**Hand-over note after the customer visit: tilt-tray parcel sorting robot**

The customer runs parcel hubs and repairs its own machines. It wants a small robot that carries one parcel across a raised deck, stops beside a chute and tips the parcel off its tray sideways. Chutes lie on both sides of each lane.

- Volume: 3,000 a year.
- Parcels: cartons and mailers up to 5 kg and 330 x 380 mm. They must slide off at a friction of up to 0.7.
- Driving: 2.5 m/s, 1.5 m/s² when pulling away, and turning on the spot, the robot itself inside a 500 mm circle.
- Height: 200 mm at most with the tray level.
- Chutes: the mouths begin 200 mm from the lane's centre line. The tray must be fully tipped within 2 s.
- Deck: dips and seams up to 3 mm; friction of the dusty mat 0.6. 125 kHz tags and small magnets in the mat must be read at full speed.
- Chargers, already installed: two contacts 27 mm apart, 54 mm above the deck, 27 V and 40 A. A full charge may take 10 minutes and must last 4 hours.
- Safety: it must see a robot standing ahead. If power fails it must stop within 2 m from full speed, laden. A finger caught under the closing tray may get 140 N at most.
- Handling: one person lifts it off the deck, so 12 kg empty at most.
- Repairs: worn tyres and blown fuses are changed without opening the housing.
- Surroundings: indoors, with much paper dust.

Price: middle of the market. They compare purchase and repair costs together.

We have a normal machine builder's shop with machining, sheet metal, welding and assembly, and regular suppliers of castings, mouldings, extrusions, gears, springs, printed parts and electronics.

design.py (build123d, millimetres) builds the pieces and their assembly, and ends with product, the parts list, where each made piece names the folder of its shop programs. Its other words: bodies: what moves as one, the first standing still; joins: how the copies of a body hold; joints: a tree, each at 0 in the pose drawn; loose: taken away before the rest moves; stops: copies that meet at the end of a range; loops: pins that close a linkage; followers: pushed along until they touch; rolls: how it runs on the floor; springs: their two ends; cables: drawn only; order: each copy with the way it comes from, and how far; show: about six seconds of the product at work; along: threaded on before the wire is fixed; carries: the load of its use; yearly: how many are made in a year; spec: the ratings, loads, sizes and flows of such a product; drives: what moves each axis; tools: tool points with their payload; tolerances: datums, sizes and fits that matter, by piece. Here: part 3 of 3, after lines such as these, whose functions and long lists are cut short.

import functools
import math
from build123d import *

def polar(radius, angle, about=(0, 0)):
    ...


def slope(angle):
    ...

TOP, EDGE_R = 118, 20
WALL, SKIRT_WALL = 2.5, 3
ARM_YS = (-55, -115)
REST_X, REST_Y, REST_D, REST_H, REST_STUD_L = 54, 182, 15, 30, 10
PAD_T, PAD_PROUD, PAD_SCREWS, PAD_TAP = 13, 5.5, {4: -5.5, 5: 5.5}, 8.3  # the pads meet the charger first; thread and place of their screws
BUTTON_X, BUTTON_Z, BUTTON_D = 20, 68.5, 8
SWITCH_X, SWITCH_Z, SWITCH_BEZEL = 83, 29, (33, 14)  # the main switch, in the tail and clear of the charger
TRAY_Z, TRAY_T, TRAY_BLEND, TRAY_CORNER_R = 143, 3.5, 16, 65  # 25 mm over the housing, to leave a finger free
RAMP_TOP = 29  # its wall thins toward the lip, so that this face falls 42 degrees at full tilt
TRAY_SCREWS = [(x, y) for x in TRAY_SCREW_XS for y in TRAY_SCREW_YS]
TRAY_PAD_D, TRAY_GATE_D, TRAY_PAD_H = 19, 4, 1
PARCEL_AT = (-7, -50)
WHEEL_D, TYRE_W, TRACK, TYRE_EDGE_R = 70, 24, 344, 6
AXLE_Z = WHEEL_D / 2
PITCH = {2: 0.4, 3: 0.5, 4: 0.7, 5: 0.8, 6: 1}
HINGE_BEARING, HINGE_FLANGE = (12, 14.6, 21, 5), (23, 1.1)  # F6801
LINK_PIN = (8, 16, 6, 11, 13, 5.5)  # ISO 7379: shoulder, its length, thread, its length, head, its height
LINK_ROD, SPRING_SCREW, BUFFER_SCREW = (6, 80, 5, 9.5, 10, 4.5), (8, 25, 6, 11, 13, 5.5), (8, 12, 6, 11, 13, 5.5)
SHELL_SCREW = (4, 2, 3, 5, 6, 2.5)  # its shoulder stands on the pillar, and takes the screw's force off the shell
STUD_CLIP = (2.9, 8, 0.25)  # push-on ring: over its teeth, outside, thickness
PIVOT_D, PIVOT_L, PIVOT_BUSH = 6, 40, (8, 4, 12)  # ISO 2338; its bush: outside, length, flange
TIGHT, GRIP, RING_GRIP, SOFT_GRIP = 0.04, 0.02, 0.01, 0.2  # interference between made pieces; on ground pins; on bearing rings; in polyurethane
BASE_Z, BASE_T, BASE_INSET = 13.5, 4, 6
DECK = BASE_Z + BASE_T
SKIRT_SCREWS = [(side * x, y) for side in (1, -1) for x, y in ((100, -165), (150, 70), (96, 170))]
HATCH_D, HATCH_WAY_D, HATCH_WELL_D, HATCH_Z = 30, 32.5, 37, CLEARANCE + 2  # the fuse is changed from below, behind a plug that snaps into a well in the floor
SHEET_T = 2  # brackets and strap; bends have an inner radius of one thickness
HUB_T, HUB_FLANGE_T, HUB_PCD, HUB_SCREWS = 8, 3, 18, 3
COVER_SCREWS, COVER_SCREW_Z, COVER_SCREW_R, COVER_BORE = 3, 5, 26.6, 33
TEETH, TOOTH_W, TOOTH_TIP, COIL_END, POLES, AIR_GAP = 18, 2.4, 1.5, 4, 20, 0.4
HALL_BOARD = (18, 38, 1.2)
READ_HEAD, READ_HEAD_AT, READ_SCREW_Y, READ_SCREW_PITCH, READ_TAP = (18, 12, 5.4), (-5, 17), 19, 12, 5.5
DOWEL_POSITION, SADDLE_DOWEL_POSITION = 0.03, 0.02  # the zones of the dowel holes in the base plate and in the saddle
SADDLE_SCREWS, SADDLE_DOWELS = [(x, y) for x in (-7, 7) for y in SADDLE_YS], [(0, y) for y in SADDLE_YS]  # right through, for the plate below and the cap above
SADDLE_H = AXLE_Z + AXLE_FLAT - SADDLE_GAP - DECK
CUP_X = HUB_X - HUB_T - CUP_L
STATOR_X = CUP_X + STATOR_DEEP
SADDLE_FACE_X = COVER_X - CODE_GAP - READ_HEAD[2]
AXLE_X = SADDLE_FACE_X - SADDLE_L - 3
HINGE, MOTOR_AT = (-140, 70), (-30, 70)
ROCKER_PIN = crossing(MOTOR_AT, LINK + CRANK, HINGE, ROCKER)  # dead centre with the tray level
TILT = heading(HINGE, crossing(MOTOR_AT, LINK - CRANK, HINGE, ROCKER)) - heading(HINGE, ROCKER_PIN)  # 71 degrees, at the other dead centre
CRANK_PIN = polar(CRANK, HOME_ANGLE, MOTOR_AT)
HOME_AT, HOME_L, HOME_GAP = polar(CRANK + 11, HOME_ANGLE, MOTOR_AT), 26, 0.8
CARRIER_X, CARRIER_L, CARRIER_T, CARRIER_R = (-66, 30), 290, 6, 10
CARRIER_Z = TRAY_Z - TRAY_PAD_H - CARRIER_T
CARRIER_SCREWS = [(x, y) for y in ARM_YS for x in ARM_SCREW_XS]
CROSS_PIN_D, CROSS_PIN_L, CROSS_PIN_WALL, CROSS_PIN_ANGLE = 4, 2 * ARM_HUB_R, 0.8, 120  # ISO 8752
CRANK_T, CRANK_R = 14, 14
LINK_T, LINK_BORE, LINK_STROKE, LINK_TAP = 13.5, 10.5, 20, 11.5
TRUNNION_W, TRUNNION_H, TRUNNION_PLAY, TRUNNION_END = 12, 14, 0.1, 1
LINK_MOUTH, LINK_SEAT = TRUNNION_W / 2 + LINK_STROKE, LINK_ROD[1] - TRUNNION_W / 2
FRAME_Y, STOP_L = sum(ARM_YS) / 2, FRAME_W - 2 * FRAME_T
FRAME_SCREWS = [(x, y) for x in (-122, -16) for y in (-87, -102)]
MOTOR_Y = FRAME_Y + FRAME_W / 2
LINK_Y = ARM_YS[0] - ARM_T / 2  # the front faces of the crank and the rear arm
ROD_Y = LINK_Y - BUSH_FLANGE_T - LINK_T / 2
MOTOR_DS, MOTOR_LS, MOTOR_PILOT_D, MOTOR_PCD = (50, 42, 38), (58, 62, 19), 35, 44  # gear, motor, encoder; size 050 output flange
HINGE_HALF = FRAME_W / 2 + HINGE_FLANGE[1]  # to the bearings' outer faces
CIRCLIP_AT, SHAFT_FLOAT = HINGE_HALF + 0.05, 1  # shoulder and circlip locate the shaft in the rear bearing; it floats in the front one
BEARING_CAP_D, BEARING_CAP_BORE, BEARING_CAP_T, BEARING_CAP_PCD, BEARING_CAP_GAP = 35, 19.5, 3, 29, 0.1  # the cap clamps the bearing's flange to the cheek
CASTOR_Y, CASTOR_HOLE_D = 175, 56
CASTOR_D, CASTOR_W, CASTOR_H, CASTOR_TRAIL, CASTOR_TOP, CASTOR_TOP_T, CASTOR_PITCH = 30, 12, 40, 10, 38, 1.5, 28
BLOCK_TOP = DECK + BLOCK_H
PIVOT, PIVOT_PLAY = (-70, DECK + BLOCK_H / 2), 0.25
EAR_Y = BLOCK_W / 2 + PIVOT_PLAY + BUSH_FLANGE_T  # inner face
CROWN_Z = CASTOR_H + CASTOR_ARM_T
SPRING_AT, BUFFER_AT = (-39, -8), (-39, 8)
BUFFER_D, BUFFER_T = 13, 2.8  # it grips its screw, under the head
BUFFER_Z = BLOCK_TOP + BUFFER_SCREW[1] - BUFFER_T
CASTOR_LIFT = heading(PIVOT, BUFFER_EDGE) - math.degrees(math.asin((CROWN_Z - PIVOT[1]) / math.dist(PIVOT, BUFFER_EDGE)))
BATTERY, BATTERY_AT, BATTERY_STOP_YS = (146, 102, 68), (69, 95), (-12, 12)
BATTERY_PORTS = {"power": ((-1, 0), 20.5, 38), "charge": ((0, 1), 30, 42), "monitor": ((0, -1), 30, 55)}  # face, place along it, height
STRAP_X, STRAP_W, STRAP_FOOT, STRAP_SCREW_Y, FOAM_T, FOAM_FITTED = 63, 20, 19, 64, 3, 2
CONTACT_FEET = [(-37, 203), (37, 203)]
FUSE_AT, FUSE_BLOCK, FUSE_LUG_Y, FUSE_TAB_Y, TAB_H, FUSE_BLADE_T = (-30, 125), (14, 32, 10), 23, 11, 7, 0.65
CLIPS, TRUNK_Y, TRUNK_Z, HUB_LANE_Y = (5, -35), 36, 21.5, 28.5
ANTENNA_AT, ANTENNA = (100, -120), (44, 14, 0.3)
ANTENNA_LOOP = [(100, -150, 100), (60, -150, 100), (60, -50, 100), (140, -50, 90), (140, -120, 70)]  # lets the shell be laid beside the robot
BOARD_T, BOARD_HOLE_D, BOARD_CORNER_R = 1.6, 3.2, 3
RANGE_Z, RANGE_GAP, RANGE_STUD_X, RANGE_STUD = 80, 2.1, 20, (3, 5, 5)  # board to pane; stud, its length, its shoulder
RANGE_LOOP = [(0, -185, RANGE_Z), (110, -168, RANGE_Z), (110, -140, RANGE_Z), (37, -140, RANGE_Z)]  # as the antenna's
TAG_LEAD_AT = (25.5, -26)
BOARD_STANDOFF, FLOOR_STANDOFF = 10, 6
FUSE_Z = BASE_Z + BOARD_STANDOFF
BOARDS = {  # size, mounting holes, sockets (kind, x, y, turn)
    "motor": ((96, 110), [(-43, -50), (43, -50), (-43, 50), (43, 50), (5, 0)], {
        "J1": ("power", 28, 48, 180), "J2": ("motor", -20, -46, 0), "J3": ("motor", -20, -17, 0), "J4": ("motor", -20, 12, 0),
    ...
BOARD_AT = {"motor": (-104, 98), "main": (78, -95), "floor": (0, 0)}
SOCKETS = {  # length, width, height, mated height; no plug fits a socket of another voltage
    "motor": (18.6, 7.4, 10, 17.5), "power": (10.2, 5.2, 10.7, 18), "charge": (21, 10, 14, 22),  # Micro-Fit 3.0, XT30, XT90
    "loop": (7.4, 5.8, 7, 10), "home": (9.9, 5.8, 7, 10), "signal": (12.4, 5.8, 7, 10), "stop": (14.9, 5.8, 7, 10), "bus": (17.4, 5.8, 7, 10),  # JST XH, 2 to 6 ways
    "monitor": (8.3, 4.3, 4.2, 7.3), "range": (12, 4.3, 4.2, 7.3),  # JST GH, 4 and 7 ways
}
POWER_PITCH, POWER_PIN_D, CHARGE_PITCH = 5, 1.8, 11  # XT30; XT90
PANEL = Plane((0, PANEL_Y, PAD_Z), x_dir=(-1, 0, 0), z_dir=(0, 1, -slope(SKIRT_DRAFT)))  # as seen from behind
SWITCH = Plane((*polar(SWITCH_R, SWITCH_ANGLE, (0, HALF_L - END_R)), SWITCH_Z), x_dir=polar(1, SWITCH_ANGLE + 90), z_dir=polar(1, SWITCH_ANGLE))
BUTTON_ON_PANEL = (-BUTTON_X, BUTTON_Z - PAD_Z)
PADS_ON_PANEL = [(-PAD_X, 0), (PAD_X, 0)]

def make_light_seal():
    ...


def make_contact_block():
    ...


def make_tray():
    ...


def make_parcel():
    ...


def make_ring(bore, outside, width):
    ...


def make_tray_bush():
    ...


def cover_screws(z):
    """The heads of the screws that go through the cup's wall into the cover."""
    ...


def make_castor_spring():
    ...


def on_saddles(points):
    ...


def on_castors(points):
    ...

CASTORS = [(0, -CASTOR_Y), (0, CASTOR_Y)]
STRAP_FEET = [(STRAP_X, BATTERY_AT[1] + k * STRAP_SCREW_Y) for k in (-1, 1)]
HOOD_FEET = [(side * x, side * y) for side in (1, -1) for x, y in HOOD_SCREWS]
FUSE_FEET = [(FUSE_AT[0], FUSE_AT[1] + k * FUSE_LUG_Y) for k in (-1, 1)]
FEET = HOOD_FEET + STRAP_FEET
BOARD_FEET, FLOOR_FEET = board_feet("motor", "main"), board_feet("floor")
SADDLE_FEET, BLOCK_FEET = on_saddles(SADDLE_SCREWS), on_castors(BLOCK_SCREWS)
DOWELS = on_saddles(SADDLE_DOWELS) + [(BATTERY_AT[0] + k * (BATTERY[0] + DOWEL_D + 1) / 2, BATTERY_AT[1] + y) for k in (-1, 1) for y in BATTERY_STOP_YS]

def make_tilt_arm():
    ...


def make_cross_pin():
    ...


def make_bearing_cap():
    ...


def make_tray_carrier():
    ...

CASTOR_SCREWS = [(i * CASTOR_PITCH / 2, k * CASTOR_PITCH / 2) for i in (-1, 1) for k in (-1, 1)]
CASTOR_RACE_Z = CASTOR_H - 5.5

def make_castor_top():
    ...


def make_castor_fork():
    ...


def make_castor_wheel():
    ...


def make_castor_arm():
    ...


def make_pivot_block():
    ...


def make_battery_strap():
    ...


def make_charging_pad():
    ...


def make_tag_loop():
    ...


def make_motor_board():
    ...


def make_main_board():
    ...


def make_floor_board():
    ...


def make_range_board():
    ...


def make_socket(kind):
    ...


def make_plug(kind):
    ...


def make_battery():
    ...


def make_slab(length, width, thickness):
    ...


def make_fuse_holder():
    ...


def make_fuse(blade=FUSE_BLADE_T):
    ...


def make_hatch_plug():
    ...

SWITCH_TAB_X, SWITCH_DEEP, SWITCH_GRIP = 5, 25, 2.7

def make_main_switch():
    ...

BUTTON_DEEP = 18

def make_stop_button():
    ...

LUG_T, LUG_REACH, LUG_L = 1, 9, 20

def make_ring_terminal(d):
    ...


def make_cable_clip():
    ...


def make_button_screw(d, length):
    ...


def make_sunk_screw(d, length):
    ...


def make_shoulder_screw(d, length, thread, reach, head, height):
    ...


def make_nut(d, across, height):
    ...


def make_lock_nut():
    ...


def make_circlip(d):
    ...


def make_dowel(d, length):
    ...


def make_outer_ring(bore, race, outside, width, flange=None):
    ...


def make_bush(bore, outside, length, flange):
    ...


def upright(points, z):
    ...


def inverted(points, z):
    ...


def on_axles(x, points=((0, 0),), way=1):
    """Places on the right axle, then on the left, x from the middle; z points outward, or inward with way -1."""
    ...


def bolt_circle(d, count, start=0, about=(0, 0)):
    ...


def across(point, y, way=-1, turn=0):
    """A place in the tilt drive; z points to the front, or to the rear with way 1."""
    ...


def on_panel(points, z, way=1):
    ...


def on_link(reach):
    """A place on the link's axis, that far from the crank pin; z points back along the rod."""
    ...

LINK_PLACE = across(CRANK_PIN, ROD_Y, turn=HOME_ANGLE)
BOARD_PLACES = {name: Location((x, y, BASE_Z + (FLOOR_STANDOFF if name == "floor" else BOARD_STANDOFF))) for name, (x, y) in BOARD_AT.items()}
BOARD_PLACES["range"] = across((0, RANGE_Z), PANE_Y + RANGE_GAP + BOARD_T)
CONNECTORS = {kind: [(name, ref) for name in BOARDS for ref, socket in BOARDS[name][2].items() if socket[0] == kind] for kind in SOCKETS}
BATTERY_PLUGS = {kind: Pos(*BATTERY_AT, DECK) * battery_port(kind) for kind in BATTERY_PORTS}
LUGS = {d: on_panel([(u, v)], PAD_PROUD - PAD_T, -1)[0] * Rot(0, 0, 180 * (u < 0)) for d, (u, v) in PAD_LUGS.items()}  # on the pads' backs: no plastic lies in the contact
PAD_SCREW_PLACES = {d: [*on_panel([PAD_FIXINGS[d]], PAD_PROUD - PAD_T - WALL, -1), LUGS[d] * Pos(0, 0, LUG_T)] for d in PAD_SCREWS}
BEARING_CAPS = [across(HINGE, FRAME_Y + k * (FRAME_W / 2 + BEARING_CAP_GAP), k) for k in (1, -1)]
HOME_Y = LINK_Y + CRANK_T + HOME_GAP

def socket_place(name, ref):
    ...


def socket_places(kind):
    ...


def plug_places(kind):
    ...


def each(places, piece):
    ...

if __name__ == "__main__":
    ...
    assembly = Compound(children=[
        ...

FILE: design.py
        *each([across(HINGE, FRAME_Y + k * HINGE_HALF, -k) for k in (1, -1)], make_outer_ring(*HINGE_BEARING, HINGE_FLANGE)),  # Hinge bearing outer
        across(HINGE, FRAME_Y + CIRCLIP_AT, 1) * make_circlip(12),  # Circlip-1
        *each(BEARING_CAPS, make_bearing_cap()),  # Bearing cap
        *each([cap * screw for cap in BEARING_CAPS for screw in upright(bolt_circle(BEARING_CAP_PCD, 3), BEARING_CAP_T)], make_button_screw(3, 8)),  # Bearing screw
        *each([across(HINGE, y) for y in ARM_YS], make_tilt_arm()),  # Tilt arm
        *each([across(HINGE, y, turn=CROSS_PIN_ANGLE) * Location((CROSS_PIN_L / 2, 0, 0), (0, 90, 0)) for y in ARM_YS], make_cross_pin()),  # Cross pin
        Location((0, 0, CARRIER_Z)) * make_tray_carrier(),  # Tray carrier-1
        *each(upright(CARRIER_SCREWS, CARRIER_Z + CARRIER_T), make_sunk_screw(4, 16)),  # Carrier screw
        Location() * make_tray(),  # Tray-1
        *each(upright(TRAY_SCREWS, TRAY_Z - TRAY_PAD_H), make_tray_bush()),  # Tray bush
        *each(upright(TRAY_SCREWS, TRAY_Z + TRAY_T), make_sunk_screw(4, 10)),  # Tray screw
        Location((*PARCEL_AT, TRAY_Z + TRAY_T)) * make_parcel(),  # Parcel-1
        *each(upright(CASTORS, 0), make_castor_top()),  # Castor top
        *each(upright(CASTORS, 0), make_castor_fork()),  # Castor fork
        *each([Location((x, y + CASTOR_TRAIL, CASTOR_D / 2), (0, 90, 0)) for x, y in CASTORS], make_castor_wheel()),  # Castor wheel
        *each(inverted(on_castors(CASTOR_SCREWS), CASTOR_H - CASTOR_TOP_T), make_button_screw(4, 12)),  # Castor screw
        *each(upright(on_castors(CASTOR_SCREWS), CROWN_Z), make_lock_nut()),  # Castor nut
        *each(upright(CASTORS, 0), make_castor_arm()),  # Castor arm
        *each(upright(CASTORS, DECK), make_pivot_block()),  # Pivot block
        *each(inverted(BLOCK_FEET, BASE_Z), make_button_screw(5, 12)),  # Pivot screw
        *each([across(PIVOT, y + k * EAR_Y, -k) for _, y in CASTORS for k in (1, -1)], make_bush(PIVOT_D, *PIVOT_BUSH)),  # Pivot bush
        *each([across(PIVOT, y + PIVOT_L / 2) for _, y in CASTORS], make_dowel(PIVOT_D, PIVOT_L)),  # Pivot pin
        *each(upright(on_castors([SPRING_AT]), CROWN_Z), make_castor_spring()),  # Castor spring
        *each(upright(on_castors([SPRING_AT]), BLOCK_TOP), make_shoulder_screw(*SPRING_SCREW)),  # Spring screw
        *each(upright(on_castors([BUFFER_AT]), BLOCK_TOP), make_ring(BUFFER_SCREW[0] - SOFT_GRIP, BUFFER_D, CASTOR_H - BLOCK_TOP)),  # Castor pad
        *each(upright(on_castors([BUFFER_AT]), BUFFER_Z), make_ring(BUFFER_SCREW[0] - SOFT_GRIP, BUFFER_D, BUFFER_T)),  # Castor buffer
        *each(upright(on_castors([BUFFER_AT]), BLOCK_TOP), make_shoulder_screw(*BUFFER_SCREW)),  # Buffer screw
        Location((*BATTERY_AT, DECK)) * make_battery(),  # Battery-1
        Location((STRAP_X, BATTERY_AT[1], DECK)) * make_battery_strap(),  # Battery strap-1
        Location((STRAP_X, BATTERY_AT[1], DECK + BATTERY[2] + FOAM_FITTED)) * make_slab(STRAP_W, BATTERY[1] - 12, FOAM_T),  # Strap pad-1
        Location((*FUSE_AT, FUSE_Z)) * make_fuse_holder(),  # Fuse holder-1
        *each(upright(FUSE_FEET, FUSE_Z + SHEET_T), make_button_screw(3, 6)),  # Holder screw
        Location((*FUSE_AT, FUSE_Z)) * make_fuse(),  # Fuse-1
        *each(inverted([FUSE_AT], HATCH_Z), make_hatch_plug()),  # Hatch plug
        *each(upright(FEET, DECK + SHEET_T) + upright(CONTACT_FEET, DECK + WALL), make_button_screw(4, 8)),  # Foot screw
        SWITCH.location * make_main_switch(),  # Main switch-1
        *each(on_panel([BUTTON_ON_PANEL], 0), make_stop_button()),  # Stop button
        *each(on_panel([BUTTON_ON_PANEL], -WALL, -1), make_nut(BUTTON_D, 10, 2)),  # Button nut
        Location() * make_contact_block(),  # Contact block-1
        *each(on_panel(PADS_ON_PANEL, PAD_PROUD - PAD_T), make_charging_pad()),  # Charging pad
        LUGS[4] * make_ring_terminal(4),  # Ring terminal-1
        LUGS[5] * make_ring_terminal(5),  # Ring terminal M5-1
        *each(PAD_SCREW_PLACES[4], make_button_screw(4, 8)),  # Pad screw M4
        *each(PAD_SCREW_PLACES[5], make_button_screw(5, 8)),  # Pad screw M5
        Location((0, 0, BASE_Z)) * make_tag_loop(),  # Tag loop-1
        BOARD_PLACES["motor"] * make_motor_board(),  # Motor board-1
        BOARD_PLACES["main"] * make_main_board(),  # Main board-1
        BOARD_PLACES["floor"] * make_floor_board(),  # Floor board-1
        BOARD_PLACES["range"] * make_range_board(),  # Range board-1
        BOARD_PLACES["range"] * Pos(0, 0, BOARD_T) * make_light_seal(),  # Light seal-1
        *each([BOARD_PLACES["range"] * place for place in inverted(BOARDS["range"][1], 0)], make_ring(*STUD_CLIP)),  # Stud clip
        *each([BOARD_PLACES[name] * place for name in BOARD_AT for place in upright(BOARDS[name][1], BOARD_T)], make_button_screw(3, 6)),  # Board screw
        *each(socket_places("signal"), make_socket("signal")),  # Signal socket
        *each(plug_places("signal"), make_plug("signal")),  # Signal plug
        *each(socket_places("motor"), make_socket("motor")),  # Motor socket
        *each(plug_places("motor"), make_plug("motor")),  # Motor plug
        *each(socket_places("power"), make_socket("power")),  # Power socket
        *each(plug_places("power"), make_plug("power")),  # Power plug
        *each(socket_places("bus"), make_socket("bus")),  # Bus socket
        *each(plug_places("bus"), make_plug("bus")),  # Bus plug
        *each(socket_places("stop"), make_socket("stop")),  # Stop socket
        *each(plug_places("stop"), make_plug("stop")),  # Stop plug
        *each(socket_places("home"), make_socket("home")),  # Home socket
        *each(plug_places("home"), make_plug("home")),  # Home plug
        *each(socket_places("loop"), make_socket("loop")),  # Loop socket
        *each(plug_places("loop"), make_plug("loop")),  # Loop plug

        *each(socket_places("monitor"), make_socket("monitor")),  # Monitor socket
        *each(plug_places("monitor"), make_plug("monitor")),  # Monitor plug
        *each(socket_places("range"), make_socket("range")),  # Range socket
        *each(plug_places("range"), make_plug("range")),  # Range plug
        *each(plug_places("charge"), make_plug("charge")),  # Charge plug
        *each(upright([(x, TRUNK_Y) for x in CLIPS], TRUNK_Z), make_cable_clip()),  # Cable clip
        Location((*ANTENNA_AT, TOP - WALL)) * make_slab(*ANTENNA),  # Antenna-1
    ])


ABOVE, BELOW, FRONT, REAR = [0, 0, 1], [0, 0, -1], [0, -1, 0], [0, 1, 0]
SIDES = ((1, "right", 1), (2, "left", -1))  # copy, name, sign of x
ENDS = ((1, "front", -CASTOR_Y), (2, "rear", CASTOR_Y))  # copy, name, y


def copies(name, first, last=None):
    return [f"{name}-{k}" for k in (range(first, last + 1) if last else range(1, first + 1))]


def share(name, count, n):
    """The n-th set of count copies."""
    return copies(name, (n - 1) * count + 1, n * count)


def thread(male, d, start, end, pitch=None, at=(0, 0)):
    return {"male": male, "d": d, "pitch": pitch or PITCH[d], "from": [*at, start], "to": [*at, end]}


def unit(name, material, finish, grams, **more):
    return {"bought": name, "material": material, "finish": finish, "grams": grams, **more}


def shoulder_screw(sizes, grams):
    d, length, size, reach = sizes[:4]
    return unit(f"shoulder screw {d} x {length}, M{size}, ISO 7379, 12.9", "alloy steel 12.9", "blackened steel", grams, threads=[thread(True, size, 0, -reach)])


def put(what, way=None, travel=40):
    return {"put": [what] if isinstance(what, str) else what, **({"from": list(way), "travel": travel} if way else {})}


def cable(d, colour, *corners):
    """A lead along straight runs, with bends of three and a half diameters."""
    points = [Vector(p) for p in corners]
    ways = [(b - a).normalized() for a, b in zip(points, points[1:])]
    through = [(points[0], ways[0])]
    for corner, before, after in zip(points[1:], ways, ways[1:]):
        reach = 3.5 * d * slope(before.get_angle(after) / 2)
        through += [(corner - before * reach, before), (corner + after * reach, after)]
    through.append((points[-1], ways[-1]))
    return {"d": d, "finish": f"{colour} plastic", "through": [["chassis", list(p), list(way)] for p, way in through]}


def down_to(x, y, z, level):
    return [(x, y, level), (x, y, z)]


def plug_top(name, ref):
    return (socket_place(name, ref) * Pos(0, 0, SOCKETS[BOARDS[name][2][ref][0]][3])).position


def into(name, ref, level):
    return down_to(*plug_top(name, ref), level)


def out_of(name, ref, level):
    return into(name, ref, level)[::-1]


def from_battery(kind, beside=0, run=None):
    top = SOCKETS[kind][3]
    return along(BATTERY_PLUGS[kind], (beside, 0, top), *([(beside, 0, top + run)] if run else []))


def to_lug(d, run):
    return along(LUGS[d], (LUG_REACH, 0, LUG_L + run), (LUG_REACH, 0, LUG_L))


def from_hub(side, run):
    x = side * (STATOR_X - COIL_END - HALL_BOARD[2] - 1)
    return [(x, 0, AXLE_Z + 15), (x, 0, AXLE_Z), (side * (AXLE_X - run), 0, AXLE_Z)]


def from_read_head(side, level):
    return down_to(side * (SADDLE_FACE_X + READ_HEAD[2] / 2), -side * READ_HEAD_AT[1], AXLE_Z + READ_HEAD_AT[0] + READ_HEAD[0] / 2, level)[::-1]


def trunk(lane, x0, level0, x1, level1):
    return [*down_to(x0, TRUNK_Y + lane, TRUNK_Z, level0), *down_to(x1, TRUNK_Y + lane, TRUNK_Z, level1)[::-1]]


def to_fuse(end, level):
    return down_to(FUSE_AT[0], FUSE_AT[1] + end * FUSE_TAB_Y, FUSE_Z + FUSE_BLOCK[2] + TAB_H, level)


def to_switch(end, level):
    return along(SWITCH.location * Pos(end * SWITCH_TAB_X, 0, -SWITCH_DEEP), (0, level - SWITCH_Z, -20), (0, 0, -20), (0, 0, 0))


def along(place, *points):
    return [(place * Pos(*p)).position for p in points]


def castor_steps(n, end, y):
    return [
        {"group": f"{end} arm", "steps": [
            put(f"Castor arm-{n}"), *({"put": [bush], "path": [[0, -k * 8, 0], [0, 0, -30]]} for bush, k in zip(share("Pivot bush", 2, n), (1, -1))),
            put([f"Castor {part}-{n}" for part in ("top", "fork", "wheel")], BELOW), put(share("Castor screw", 4, n), BELOW, 50), put(share("Castor nut", 4, n), ABOVE)]},
        {"group": f"{end} buffer", "steps": [put(f"Buffer screw-{n}"), put(f"Castor buffer-{n}", BELOW)]},
        {"group": f"{end} castor", "steps": [
            put(f"Pivot block-{n}"), put(f"Castor pad-{n}", ABOVE), put(f"@{end} arm", ABOVE, 60), put(f"Pivot pin-{n}", REAR, 50),
            put(f"@{end} buffer", ABOVE), put(f"Castor spring-{n}", ABOVE), put(f"Spring screw-{n}", ABOVE, 50)]},
        put(f"@{end} castor", ABOVE, 100), put(share("Pivot screw", 2, n), BELOW),
    ]


def saddle_steps(n, name, side):
    outward = [side, 0, 0]
    return [
        {"group": f"{name} saddle", "steps": [put(f"Axle saddle-{n}"), put(f"Read head-{n}", outward), put(share("Read head screw", 2, n), outward)]},
        put(f"@{name} saddle", ABOVE, 90), put(share("Saddle screw", 4, n), BELOW),
    ]


def wheel_steps(n, name, side):
    outward, inward = [side, 0, 0], [-side, 0, 0]
    radial = [Plane(on_axles(CUP_X)[n - 1] * screw).z_dir for screw in cover_screws(COVER_SCREW_Z)]
    return [
        {"group": f"{name} rotor", "steps": [put(f"Rotor cup-{n}"), put([f"Wheel bearing inner-{n + 2}", f"Wheel bearing outer-{n + 2}"], inward, 70), put(f"Magnet ring-{n}", inward, 60)]},
        {"group": f"{name} hub motor", "steps": [
            put(f"Axle-{n}"), put(f"Port sleeve-{n}", ABOVE), put(f"Axle sleeve-{n}", inward), put([f"Stator-{n}", f"Windings-{n}", f"Hall board-{n}"], outward, 60),
            put([f"Wheel bearing inner-{n}", f"Wheel bearing outer-{n}"], inward, 50), put(f"@{name} rotor", outward, 70), put(f"Motor cover-{n}", inward, 60),
            *map(put, share("Cover screw", COVER_SCREWS, n), radial), put(f"Code ring-{n}", inward, 50), put(f"Axle spacer-{n}", inward, 50)]},
        {"group": f"{name} cap", "steps": [put(f"Axle cap-{n}"), put(share("Cap dowel", 2, n), BELOW)]},
        put(f"@{name} hub motor", outward, 120), put(f"@{name} cap", ABOVE, 100), put(share("Axle screw", 4, n), ABOVE, 120),
        {"group": f"{name} tyre", "steps": [put(f"Hub face-{n}"), put(f"Tyre-{n}", outward)]},
        put(f"@{name} tyre", outward), put(share("Hub screw", HUB_SCREWS, n), outward),
    ]


def halves_on(half, *boards):
    """The sockets or the plugs on these boards."""
    return [f"{kind.capitalize()} {half}-{k}" for kind in SOCKETS for k, (name, _) in enumerate(CONNECTORS[kind], 1) if name in boards]


MADE = {  # material, finish
    "Shell": ("PC-ABS", "#e6b927 plastic"), "Skirt": ("ABS", "black plastic"), "Tray": ("ABS", "#f09a18 plastic"), "Wheel well": ("ABS", "black plastic"),
    "Window": ("PC", "#14151a plastic"),  # smoked: it looks black over the dark inside, and passes 940 nm and a sixth of the lamps' light
    "Light seal": ("silicone", "black rubber"), "Contact block": ("PBT-GF30 V0", "black plastic"), "Charging pad": ("brass C360", "gold"),
    "Tyre": ("TPU", "black rubber"), "Hub face": ("aluminium 6061-T6", "aluminium"), "Rotor cup": ("free-cutting steel 11SMnPb30", "zinc steel"),
    "Motor cover": ("aluminium 6061-T6", "aluminium"), "Axle": ("alloy steel 42CrMo4", "blackened steel"), "Axle saddle": ("aluminium 6061-T6", "aluminium"),
    "Axle cap": ("aluminium 6061-T6", "aluminium"), "Axle spacer": ("aluminium 6061-T6", "aluminium"), "Pillar": ("aluminium 6061-T6", "aluminium"),
    "Castor arm": ("aluminium 5052-H32", "aluminium"), "Pivot block": ("aluminium 6061-T6", "aluminium"), "Castor spring": ("spring steel", "steel"),
    "Trunnion": ("steel C45", "blackened steel"), "Link spring": ("spring steel", "steel"), "Stop bar": ("aluminium 6061-T6", "aluminium"),
    "Base plate": ("aluminium 5052-H32", "aluminium"), "Tilt frame": ("aluminium 5052-H32", "aluminium"),
    "Tilt arm": ("aluminium 6061-T6", "aluminium"), "Hinge shaft": ("steel C45", "blackened steel"), "Bearing cap": ("aluminium 6061-T6", "aluminium"),
    "Crank": ("steel C45", "blackened steel"), "Link": ("aluminium 6061-T6", "aluminium"), "Tray carrier": ("aluminium 6061-T6", "aluminium"),
    "Tray bush": ("aluminium 6061-T6", "aluminium"), "Battery strap": ("steel DC01", "zinc steel"),
    **{f"{name.capitalize()} board": ("FR4", "green") for name in BOARDS},
}
STANDARD = {
    "Clinch nut M4": "CLINCH M4", "Clinch nut M5": "CLINCH M5", "Board standoff": "STANDOFF M3x10", "Floor standoff": "STANDOFF M3x6", "Dowel": "ISO2338 4x12",
    "Pillar screw": "ISO7380 M4x16", "Skirt screw": "ISO7380 M4x10", "Rest insert": "INSERT M4x8", "Axle screw": "ISO4762 M5x20", "Cover screw": "ISO10642 M3x8",
    "Saddle screw": "ISO7380 M5x12", "Cap dowel": "ISO2338 4x12", "Pivot screw": "ISO7380 M5x12", "Pivot pin": "ISO2338 6x40", "Stop screw": "ISO7380 M4x12", "Holder screw": "ISO7380 M3x6",
    "Read head screw": "ISO4762 M2x8",
    "Frame screw": "ISO4762 M5x10", "Motor screw": "ISO4762 M4x10", "Set screw": "ISO4026 M5x8", "Sensor nut": "ISO4035 M5x0.5", "Bearing screw": "ISO7380 M3x8",
    "Carrier screw": "ISO10642 M4x16", "Tray screw": "ISO10642 M4x10", "Castor screw": "ISO7380 M4x12", "Castor nut": "ISO10511 M4",
    "Foot screw": "ISO7380 M4x8", "Pad screw M4": "ISO7380 M4x8", "Pad screw M5": "ISO7380 M5x8", "Board screw": "ISO7380 M3x6",
}
HUB_MOTOR = "frameless outer-rotor brushless motor 49 x 28, 24 V, 63 W, 705 rpm, 0.85 N m at 3.5 A, Hall sensors and thermistor"
GEAR_MOTOR = "brushless planetary gear motor 50 mm, 24 V, 60 W, 50:1, 60 rpm, 6 N m, keyed 12 mm shaft for 800 N side load, encoder"
ENCODER = "magnetic encoder ring and read head 42, bore 34, 1024 lines, 5 V"
CASTOR = "swivel castor for guided vehicles, top plate 38 x 38, 30 x 12 polyurethane on two sealed 624 ball bearings, 3 m/s, 20 kg"
HINGE_BALLS = "flanged ball bearing F6801-2RS, 12 x 21 x 5"
WHEEL_BALLS = "ball bearing 6001-2RS, 12 x 28 x 8"
PLUGS = {
    "motor": "Molex Micro-Fit 3.0 connector, 10 ways, 8.5 A", "power": "XT30 connector, 2 ways, 15 A",
    **{kind: f"JST XH connector, {ways} ways, 3 A" for ways, kind in enumerate(("loop", "home", "signal", "stop", "bus"), 2)},
    "monitor": "JST GH connector, 4 ways, 1 A", "range": "JST GH connector, 7 ways, 1 A",
}
ROTOR = ("Rotor cup", "Magnet ring", "Motor cover", "Code ring", "Hub face", "Tyre", "Wheel bearing outer")
UNDER_PLATE = copies("Clinch nut M4", len(FEET + CONTACT_FEET)) + copies("Clinch nut M5", len(FRAME_SCREWS)) + copies("Board standoff", len(BOARD_FEET + FUSE_FEET)) + copies("Floor standoff", len(FLOOR_FEET))
OVER_PLATE = copies("Clinch nut M4", len(FEET + CONTACT_FEET + SKIRT_SCREWS))[-len(SKIRT_SCREWS):] + copies("Dowel", len(DOWELS))
FOOT_SCREWS = dict(zip(FEET + CONTACT_FEET, copies("Foot screw", len(FEET + CONTACT_FEET))))
PANEL_OUT, PANEL_IN, ROD_OUT = list(PANEL.z_dir), list(-PANEL.z_dir), list(Plane(on_link(0)).z_dir)

product = {
    "name": "Tilt-tray parcel sorting robot",
    "yearly": 3000,
    "pieces": {
        **{name: {"folder": name.lower().replace(" ", "_"), "material": material, "finish": finish} for name, (material, finish) in MADE.items()},
        **{name: {"bought": size} for name, size in STANDARD.items()},
        "Hub screw": {"bought": "ISO7380 M3x6", "finish": "zinc steel"},
        "Rest": unit("rubber buffer with stud 15 x 30, M4 x 10", "rubber", "black rubber", 8, threads=[thread(True, 4, 0, -REST_STUD_L)]),
        "Port sleeve": unit("silicone cable sleeve 9 x 0.4, 4.5 long", "silicone", "black rubber", 0.07),
        "Axle sleeve": unit("silicone cable sleeve 6 x 1, 10 long", "silicone", "black rubber", 0.2),
        "Stator": unit(HUB_MOTOR, "laminated silicon steel", "steel", 170),
        "Windings": unit(HUB_MOTOR, "copper", "copper", 85),
        "Hall board": unit(HUB_MOTOR, "glass-epoxy board", "green", 3),
        "Magnet ring": unit(HUB_MOTOR, "neodymium magnets", "nickel", 60),
        "Code ring": unit(ENCODER, "bonded ferrite", "dark grey plastic", 9),
        "Read head": unit(ENCODER, "potted plastic", "black plastic", 3),
        "Gear motor": unit(GEAR_MOTOR, "steel", "blackened steel", 1200, threads=[thread(False, 4, 0, -8, at=p) for p in bolt_circle(MOTOR_PCD, 4, 45)]),
        "Gear motor shaft": unit(GEAR_MOTOR, "steel C45", "steel", 33),
        "Home sensor": unit("inductive proximity sensor M5 x 0.5, 1.5 mm, NPN, 10 to 30 V", "stainless steel", "stainless steel", 4, threads=[thread(True, 5, 0, -HOME_L, 0.5)]),
        "Wheel bearing inner": unit(WHEEL_BALLS, "bearing steel", "steel", 7),
        "Wheel bearing outer": unit(WHEEL_BALLS, "bearing steel", "steel", 15),
        "Hinge bearing inner": unit(HINGE_BALLS, "bearing steel", "steel", 2.2),
        "Hinge bearing outer": unit(HINGE_BALLS, "bearing steel", "steel", 4.8),
        "Circlip": unit("shaft circlip DIN 471 12 x 1, groove 11.5 x 1.1", "spring steel", "blackened spring steel", 0.5, flexible=True),
        "Trunnion circlip": unit("shaft circlip DIN 471 8 x 0.8, groove 7.6 x 0.9", "spring steel", "blackened spring steel", 0.235, flexible=True),
        "Link bush": unit("flanged composite bush 8 x 10 x 7.5, flange 15", "mild steel strip with sintered bronze and PTFE lining", "tin-plated steel", 2.33),
        "Link pin": shoulder_screw(LINK_PIN, 13.5), "Link rod": shoulder_screw(LINK_ROD, 21.5), "Spring screw": shoulder_screw(SPRING_SCREW, 17), "Buffer screw": shoulder_screw(BUFFER_SCREW, 12),
        "Castor pad": unit("polyurethane washer 7.8 x 13 x 2.5, 90 Shore A", "polyurethane rubber", "black rubber", 0.25),
        "Castor buffer": unit("polyurethane washer 7.8 x 13 x 2.8, 90 Shore A", "polyurethane rubber", "black rubber", 0.28),
        "Stop sleeve": unit("polyurethane sleeve 7.8 x 12, 96 long, 90 Shore A", "polyurethane rubber", "black rubber", 7),
        "Shell screw": unit("low-head shoulder screw 4 x 2, M3 x 5, stainless steel", "stainless steel", "stainless steel", 1, threads=[thread(True, 3, 0, -SHELL_SCREW[3])]),
        "Pivot bush": unit("flanged composite bush 6 x 8 x 4, flange 12", "mild steel strip with sintered bronze and PTFE lining", "tin-plated steel", 1.13),
        "Cross pin": unit("slotted spring pin ISO 8752 4 x 32, heavy duty, 11.24 kN", "spring steel", "oiled spring steel", 1.9),
        "Stud clip": unit("push-on retaining clip for a 3 mm stud, 8 x 0.25", "spring steel", "blackened spring steel", 0.09, flexible=True),
        "Castor top": unit(CASTOR, "steel", "zinc steel", 24),
        "Castor fork": unit(CASTOR, "steel", "zinc steel", 20),
        "Castor wheel": unit(CASTOR, "polyurethane on nylon", "dark grey plastic", 10),
        "Battery": unit("lithium titanate battery pack 24 V 2.9 Ah, ten cells, with protection, monitor, thermistor, XT30 outlet and switched 40 A XT90 charge port", "cells in a plastic case", "blue plastic", 1800),
        "Strap pad": unit("self-adhesive EPDM foam tape 20 x 3, 90 long", "foam", "black rubber", 1),
        "Fuse holder": unit("flanged blade fuse holder 32 V 30 A, 6.3 mm tabs", "PA6", "black plastic", 12),
        "Fuse": unit("blade fuse 15 A 32 V", "PA6", "red plastic", 1.5),
        "Hatch plug": unit("hole plug 30 mm, flat head 35, panel 0.8 to 3.2", "pa66", "black plastic", 2.65),
        "Main switch": unit("slim rocker switch, cut-out 30 x 11, on-off, 16 A", "PA6", "dark grey plastic", 8),
        "Stop button": unit("latching push button 8 mm, normally closed, lit red, 24 V 0.5 A", "aluminium", "red plastic", 4, threads=[thread(True, BUTTON_D, 0, -BUTTON_DEEP / 2, 0.75)]),
        "Button nut": unit("panel nut M8 x 0.75", "brass", "nickel", 0.6, threads=[thread(False, BUTTON_D, 0, 2, 0.75)]),
        "Ring terminal": unit("right-angle crimp ring terminal M4, 4-6 mm2", "tinned copper", "tin", 2),
        "Ring terminal M5": unit("right-angle crimp ring terminal M5, 4-6 mm2", "tinned copper", "tin", 2),
        "Charge plug": unit("XT90 connector, 2 ways, 45 A", "PA6", "yellow plastic", 7),
        "Tag loop": unit("self-adhesive loop antenna 125 kHz, 470 uH, 54 x 140, on ferrite sheet", "copper on ferrite sheet", "dark grey plastic", 30),
        **{f"{kind.capitalize()} {half}": unit(name, "PA6", "black plastic" if kind == "motor" else "white plastic", 1) for kind, name in PLUGS.items() for half in ("socket", "plug")},
        "Cable clip": unit("self-adhesive latching cable clip 13 x 5", "PA6", "white plastic", 1),
        "Antenna": unit("self-adhesive flexible antenna 2.4 GHz with U.FL lead", "polyimide", "black plastic", 1),
        "Parcel": unit("cardboard mailer with its goods", "card", "#d8c6b6 paint", 400, prop=True),
    },
    "bodies": {
        "chassis": ["Base plate-1"],
        **{f"{name} wheel": [*(f"{piece}-{n}" for piece in ROTOR), f"Wheel bearing outer-{n + 2}", *share("Cover screw", COVER_SCREWS, n), *share("Hub screw", HUB_SCREWS, n)] for n, name, _ in SIDES},
        **{f"{end} arm": [f"Castor arm-{n}", f"Castor top-{n}", *share("Pivot bush", 2, n), *share("Castor screw", 4, n), *share("Castor nut", 4, n)] for n, end, _ in ENDS},
        "crank": ["Gear motor shaft-1", "Crank-1", "Set screw-1", *share("Link bush", 2, 1)],
        "trunnion": ["Trunnion-1", "Trunnion circlip-1"],
        "link": ["Link-1", "Link rod-1", "Link spring-1", *share("Link bush", 2, 2)],
        "tray": ["Tray-1", "Tray carrier-1", "Hinge shaft-1", "Circlip-1", "Link pin-1", *copies("Tray bush", len(TRAY_SCREWS)), *copies("Tray screw", len(TRAY_SCREWS)), *copies("Carrier screw", 6),
                 *(copy for piece in ("Tilt arm", "Cross pin", "Hinge bearing inner") for copy in copies(piece, 2))],
        "parcel": ["Parcel-1"],
        "front fork": ["Castor fork-1"], "front castor": ["Castor wheel-1"], "rear fork": ["Castor fork-2"], "rear castor": ["Castor wheel-2"],
    },
    "joins": [
        # Nuts and standoffs are self-clinching: the sheet flows into a groove under a knurl
        *([copy, "Base plate-1", "press"] for copy in UNDER_PLATE + OVER_PLATE),
        *([copy, "Shell-1", "press"] for copy in copies("Rest insert", 4)),  # knurled and melted in
        *([f"{a}-{n}", f"{b}-{n}", how] for n in (1, 2) for a, b, how in (
            ("Stator", "Axle", "glue"), ("Wheel bearing inner", "Axle", "press"), ("Wheel bearing outer", "Motor cover", "glue"), ("Magnet ring", "Rotor cup", "glue"),
            ("Port sleeve", "Axle", "glue"), ("Axle sleeve", "Axle", "glue"), ("Code ring", "Motor cover", "glue"), ("Tyre", "Hub face", "glue"), ("Cross pin", "Tilt arm", "press"),
            ("Castor buffer", "Buffer screw", "press"), ("Castor pad", "Buffer screw", "press"))),
        *([f"Wheel bearing outer-{n + 2}", f"Rotor cup-{n}", "press"] for n in (1, 2)),
        *([copy, f"{b}-{n}", "press"] for n in (1, 2) for a, count, b in (("Cap dowel", 2, "Axle cap"), ("Pivot bush", 2, "Castor arm"), ("Pivot pin", 1, "Pivot block")) for copy in share(a, count, n)),
        *([bush, eye, "press"] for n, eye in enumerate(("Crank-1", "Link-1"), 1) for bush in share("Link bush", 2, n)),
        *([f"{a}-{n}", f"{b}-1", how] for n in (1, 2) for a, b, how in (("Cross pin", "Hinge shaft", "press"), ("Cable clip", "Base plate", "glue"))),
        *([socket, f"{name.capitalize()} board-1", "solder"] for name in BOARDS for socket in halves_on("socket", name)),
        ["Window-1", "Shell-1", "glue"], ["Antenna-1", "Shell-1", "glue"], ["Tag loop-1", "Base plate-1", "glue"], ["Light seal-1", "Range board-1", "glue"], ["Strap pad-1", "Battery strap-1", "glue"],
        *([clip, "Window-1", "clamp"] for clip in copies("Stud clip", 2)), ["Stop sleeve-1", "Stop bar-1", "press"],
        ["Main switch-1", "Skirt-1", "snap"], ["Hatch plug-1", "Skirt-1", "snap"], ["Fuse-1", "Fuse holder-1", "press"],  # the fuse sits in spring contacts and pulls out by hand
    ],
    "joints": [
        *({"name": f"{name} wheel", "type": "hinge", "on": "chassis", "moves": f"{name} wheel", "at": [side * TRACK / 2, 0, AXLE_Z], "axis": [1, 0, 0]} for _, name, side in SIDES),
        {"name": "crank", "type": "hinge", "on": "chassis", "moves": "crank", "at": list(across(MOTOR_AT, MOTOR_Y).position), "axis": FRONT},
        {"name": "link", "type": "hinge", "on": "crank", "moves": "trunnion", "at": list(across(CRANK_PIN, LINK_Y + CRANK_T / 2).position), "axis": FRONT},
        {"name": "relief", "type": "slide", "on": "trunnion", "moves": "link", "at": list(LINK_PLACE.position), "axis": ROD_OUT, "range": [0, LINK_STROKE]},
        {"name": "tilt", "type": "hinge", "on": "chassis", "moves": "tray", "at": list(across(HINGE, FRAME_Y).position), "axis": FRONT, "range": [0, TILT]},
        {"name": "discharge", "type": "slide", "on": "tray", "moves": "parcel", "at": [*PARCEL_AT, TRAY_Z + TRAY_T], "axis": [-1, 0, slope(RAMP_TOP)], "range": [0, 200], "loose": True},
        *(joint for _, end, y in ENDS for joint in (
            {"name": f"{end} arm", "type": "hinge", "on": "chassis", "moves": f"{end} arm", "at": list(across(PIVOT, y).position), "axis": FRONT, "range": [0, CASTOR_LIFT]},
            {"name": f"{end} swivel", "type": "hinge", "on": f"{end} arm", "moves": f"{end} fork", "at": [0, y, CASTOR_RACE_Z], "axis": ABOVE},
            {"name": f"{end} castor", "type": "hinge", "on": f"{end} fork", "moves": f"{end} castor", "at": [0, y + CASTOR_TRAIL, CASTOR_D / 2], "axis": [1, 0, 0]})),
    ],
    "loops": [{"between": ["link", "tray"], "at": list(across(ROCKER_PIN, ROD_Y).position), "axis": FRONT}],
    "stops": [
        {"joint": "tilt", "at": 0, "between": ["Tray-1", "Rest-2"]},  # one of four rests
        {"joint": "tilt", "at": TILT, "between": ["Tilt arm-1", "Stop sleeve-1"]},
        {"joint": "relief", "at": 0, "between": ["Link rod-1", "Trunnion-1"]}, {"joint": "relief", "at": LINK_STROKE, "between": ["Link-1", "Trunnion-1"]},
        *({"joint": f"{end} arm", "at": at, "between": [f"Castor arm-{n}", f"Castor {piece}-{n}"]} for n, end, _ in ENDS for at, piece in ((0, "pad"), (CASTOR_LIFT, "buffer"))),
    ],
    "springs": [
        {"copy": "Link spring-1", "from": ["link", list(on_link(LINK_SEAT).position)], "to": ["trunnion", list(on_link(TRUNNION_W / 2).position)]},
        *({"copy": f"Castor spring-{n}", "from": [f"{end} arm", [x, y, CROWN_Z]], "to": ["chassis", [x, y, BLOCK_TOP + SPRING_SCREW[1]]]} for (n, end, _), (x, y) in zip(ENDS, on_castors([SPRING_AT]))),
    ],
    "followers": [{"joint": "relief", "between": ["Link rod-1", "Trunnion-1"], "toward": -1}],  # the spring keeps the rod's head on the trunnion
    "rolls": {"along": FRONT, "wheels": [["right wheel", "Tyre-1"], ["left wheel", "Tyre-2"], ["front castor", "Castor wheel-1"], ["rear castor", "Castor wheel-2"]]},
    "drives": [
        *({"joint": f"{name} wheel", "by": [f"Stator-{n}", f"Magnet ring-{n}"], "rated": 0.85, "peak": 2, "speed": 4230} for n, name, _ in SIDES),  # 2.5 m/s with 1 mm worn off the tyre's radius
        {"joint": "crank", "by": ["Gear motor-1", "Gear motor shaft-1"], "rated": 6, "peak": 11, "speed": 360},
    ],
    "tools": [{"on": "Tray-1", "at": [0, 0, TRAY_Z + TRAY_T], "payload_kg": 5}],
    "carries": [{"on": ["Tray-1"], "newtons": 50}],
    # Rails
    #   24 V, 15 A: battery outlet, fuse, main switch, motor board J1; on from J8 to main board J1 (0.3 A), with CAN.
    #   24 V drives, 10.3 A: through the cut-off on the motor board, whose gate is fed through the stop button (J9) and the controller. 12 V for the gate drivers comes from this rail.
    #   5 V, 1 A and 3.3 V, 0.5 A: a step-down converter and a regulator on each of the motor and main boards.
    #   Charge, 27 V, 40 A: two pads, 6 mm2 leads, the battery's switched port.
    # Loads and inputs
    #   Left and right hub motors, 3.5 A and 8.2 A peak a phase, with Hall sensors and thermistor: bridges at J2 and J3, through the axles.
    #   Tilt motor, 3.3 A and 6 A peak, with Hall sensors and encoder: bridges at J4. Read heads: J5 and J6. Home sensor: J7. The stop button's lamp: J9.
    #   The controller reads the stop button through a diode, so it can't stand in for it, and each bridge's current in both directions.
    #   Brake: whenever the cut-off is open (stop button, reset, loss of supply), the motors' own voltage switches a resistor across them, 8.8 A for the two, and they stop the robot.
    #   Floor board, 5 V: main J2, and the tag loop on its J2. Range board, 3.3 V: main J3. Battery monitor: main J4. Antenna: the radio's U.FL socket. There are no holding brakes or fans.
    # Grey leads and motor leads hold all the cores of their plugs, and are drawn as one
    # The leads to the fuse holder and the main switch end in push-on receptacles, which aren't drawn
    # The contacts of the hub motors' and the stop button's leads go into their plugs after the leads are threaded.
    "cables": [
        cable(3, "red", *from_battery("power", -POWER_PITCH / 2), *to_fuse(-1, DECK + BATTERY_PORTS["power"][2])),
        cable(3, "red", *to_fuse(1, 62)[::-1], (-12, 156, 62), *to_switch(1, 62)),
        cable(3, "red", *to_switch(-1, 70)[::-1], *(Vector(p) - Vector(POWER_PITCH / 2, 0, 0) for p in into("motor", "J1", 70))),
        cable(3, "black", *from_battery("power", POWER_PITCH / 2, 32), *(Vector(p) + Vector(POWER_PITCH / 2, 0, 0) for p in into("motor", "J1", 64))),
        cable(4.5, "red", *from_battery("charge", -CHARGE_PITCH / 2, 17), *to_lug(4, 17)),
        cable(4.5, "black", *from_battery("charge", CHARGE_PITCH / 2, 17), *to_lug(5, 17)),
        cable(4, "black", *from_hub(-1, 24), (-48, HUB_LANE_Y, AXLE_Z), (-92, HUB_LANE_Y, AXLE_Z), (-92, HUB_LANE_Y, 78), *into("motor", "J2", 78)),
        cable(4, "black", *from_hub(1, 14), (44, TRUNK_Y, AXLE_Z), (20, TRUNK_Y, TRUNK_Z), (-86, TRUNK_Y, TRUNK_Z), (-86, TRUNK_Y, 70), *into("motor", "J3", 70)),
        cable(4.5, "black", *along(across(MOTOR_AT, MOTOR_Y, 1), (0, 0, sum(MOTOR_LS)), (0, 0, sum(MOTOR_LS) + 19)), *into("motor", "J4", 72)),
        cable(3, "grey", *from_read_head(-1, 52), (-102, 58, 52), *into("motor", "J5", 52)),
        cable(3, "grey", *from_read_head(1, 66), (34, -17, 66), *trunk(-4, 34, 66, -63, 60), *into("motor", "J6", 60)),
        cable(2.5, "grey", *along(across(HOME_AT, HOME_Y, 1), (0, 0, HOME_L), (0, 0, HOME_L + 10)), (-82, -8, 61), (-78, 66, 61), *into("motor", "J7", 61)),
        cable(3, "grey", *out_of("main", "J1", 52), *trunk(4, 50, 52, -68, 66), *into("motor", "J8", 66)),
        cable(3, "grey", *along(on_panel([BUTTON_ON_PANEL], 0, -1)[0], (0, 0, BUTTON_DEEP), (0, 0, BUTTON_DEEP + 16)), (-63, 182, 64), (-63, 165, 48), *into("motor", "J9", 48)),
        cable(3, "grey", *out_of("main", "J2", 50), *into("floor", "J1", 50)),
        cable(2, "grey", *down_to(*TAG_LEAD_AT, BASE_Z, 42)[::-1], *into("floor", "J2", 42)),
        cable(4, "grey", plug_top("range", "J1"), *RANGE_LOOP, *into("main", "J3", RANGE_Z)),
        cable(3, "grey", *from_battery("monitor"), *into("main", "J4", DECK + BATTERY_PORTS["monitor"][2])),
        cable(1.2, "black", (*ANTENNA_AT, TOP - WALL - ANTENNA[2]), (*ANTENNA_AT, 100), *ANTENNA_LOOP, *down_to(*ANTENNA_AT, BASE_Z + BOARD_STANDOFF + BOARD_T, 70)),
    ],
    # Screws in tapped metal, both link pins too, have a locking patch; they are drawn and named as plain ones
    # For service the fuse pulls out through the hatch in the floor, and a wheel comes off from outside by its three screws.
    # The tray lifts off with its carrier after six screws, and the shell after eight; each unit under them unplugs and comes out by its own screws.
    "order": [
        put("Base plate-1"), put(UNDER_PLATE, BELOW), put(OVER_PLATE, ABOVE), put("Tag loop-1", BELOW),
        put(copies("Pillar", 8), ABOVE), put(copies("Pillar screw", 8), BELOW),
        *(step for side in SIDES for step in saddle_steps(*side)),
        *(step for end in ENDS for step in castor_steps(*end)),
        put(copies("Wheel well", 2), ABOVE, 90), put([FOOT_SCREWS[foot] for foot in HOOD_FEET], ABOVE, 90), put("Fuse holder-1", ABOVE, 90), put(copies("Holder screw", 2), ABOVE, 90),
        *({"group": f"{name} board", "steps": [put(f"{name.capitalize()} board-1"), put(halves_on("socket", name), REAR if name == "range" else ABOVE)]} for name in BOARDS),
        *(put(f"@{name} board", ABOVE, 90) for name in BOARD_AT), put(copies("Board screw", len(BOARD_FEET + FLOOR_FEET)), ABOVE, 90), put(copies("Cable clip", 2), ABOVE, 90),
        {"group": "sprung link", "steps": [
            put("Link-1"), put("Link bush-3", REAR), put("Link bush-4", FRONT), put("Link spring-1", ROD_OUT, 70), put("Trunnion-1", ROD_OUT), put("Link rod-1", ROD_OUT, 100)]},
        {"group": "crank", "steps": [put("Crank-1"), put("Link bush-1", REAR), put("Link bush-2", FRONT), put("@sprung link", FRONT), put("Trunnion circlip-1", REAR)]},
        {"group": "stop", "steps": [put("Stop bar-1"), put("Stop sleeve-1", FRONT, 100)]},
        {"group": "hinge", "steps": [put("Hinge shaft-1"), put("Tilt arm-1", REAR), put("Tilt arm-2", FRONT), put(copies("Cross pin", 2), across(polar(1, CROSS_PIN_ANGLE), 0).position)]},
        {"group": "tilt unit", "steps": [
            put("Tilt frame-1"), put("Home sensor-1", REAR), put("Sensor nut-1", REAR), put("Sensor nut-2", FRONT),
            put(["Gear motor-1", "Gear motor shaft-1"], REAR), put(copies("Motor screw", 4), FRONT), {"put": ["@hinge"], "path": [[-30, 0, 0], [0, 0, 90]]},
            put(["Hinge bearing inner-1", "Hinge bearing outer-1"], REAR), put(["Hinge bearing inner-2", "Hinge bearing outer-2"], FRONT), put("Circlip-1", REAR),
            put("Bearing cap-1", REAR), put(share("Bearing screw", 3, 1), REAR), put("Bearing cap-2", FRONT), put(share("Bearing screw", 3, 2), FRONT),
            {"put": ["@crank"], "path": [[0, -20, 0], [200, 0, 30]]}, put("Set screw-1", ROD_OUT), {"put": ["Link pin-1"], "path": [[0, -28, 0], [-40, 0, 0]]},
            put("@stop", ABOVE), put("Stop screw-1", REAR), put("Stop screw-2", FRONT)]},
        put("@tilt unit", ABOVE, 100), put(copies("Frame screw", 4), ABOVE, 120),
        put("Skirt-1", BELOW, 90), put(copies("Skirt screw", 6), BELOW), put("Main switch-1", SWITCH.z_dir),
        {"group": "contacts", "steps": [
            put("Contact block-1"), put("Stop button-1", PANEL_OUT), put("Button nut-1", PANEL_IN), put(copies("Charging pad", 2), PANEL_OUT), put(["Pad screw M4-1", "Pad screw M5-1"], PANEL_IN),
            put(["Ring terminal-1", "Ring terminal M5-1"], PANEL_IN), put(["Pad screw M4-2", "Pad screw M5-2"], PANEL_IN)]},
        put("@contacts", ABOVE, 90), put([FOOT_SCREWS[foot] for foot in CONTACT_FEET], ABOVE, 90),
        *(step for side in SIDES for step in wheel_steps(*side)),
        {"group": "strap", "steps": [put("Battery strap-1"), put("Strap pad-1", BELOW, 80)]},
        put("Battery-1", ABOVE, 120), put("@strap", ABOVE, 120), put([FOOT_SCREWS[foot] for foot in STRAP_FEET], ABOVE, 120),
        put(halves_on("plug", *BOARD_AT), ABOVE, 110), *(put(f"{kind.capitalize()} plug-{len(plug_places(kind))}", Plane(port).z_dir, 20) for kind, port in BATTERY_PLUGS.items()),
        {"group": "window", "steps": [put("@range board"), put("Light seal-1", FRONT), put("Window-1", FRONT, 60), put(copies("Stud clip", 2), REAR, 60), put(halves_on("plug", "range"), REAR, 60)]},
        {"group": "shell", "steps": [put("Shell-1"), put(copies("Rest insert", 4), ABOVE), put(copies("Rest", 4), ABOVE), {"put": ["@window"], "path": [[0, 60, 0], [0, 0, -70]]}, put("Antenna-1", BELOW, 90)]},
        put("@shell", ABOVE, 100), put(copies("Shell screw", 8), ABOVE, 50),
        put("Tray carrier-1", ABOVE), put(copies("Carrier screw", 6), ABOVE), put("Tray-1", ABOVE),
        put(copies("Tray bush", len(TRAY_SCREWS)), ABOVE, 60), put(copies("Tray screw", len(TRAY_SCREWS)), ABOVE, 60),
        put("Fuse-1", BELOW), put("Hatch plug-1", BELOW), put("Parcel-1", ABOVE, 60),
    ],
    "show": [
        {"move": {"roll": 700}, "seconds": 2},
        {"move": {"crank": 180}, "seconds": 1.5},
        {"move": {"discharge": 200}, "seconds": 1},
    ],
    "tolerances": {  # each saddle goes onto two round dowels
        "Base plate": {"features": [{"at": [x, y, BASE_T / 2], "size": "H7", "position": DOWEL_POSITION} for x, y in on_saddles(SADDLE_DOWELS)]},
        "Axle saddle": {"features": [{"at": [x, y, SADDLE_H / 2], "size": "H7", "position": SADDLE_DOWEL_POSITION} for x, y in SADDLE_DOWELS]},
    },
    "spec": {"grams": 10200, "volts": 24, "run_hours": 4},
}
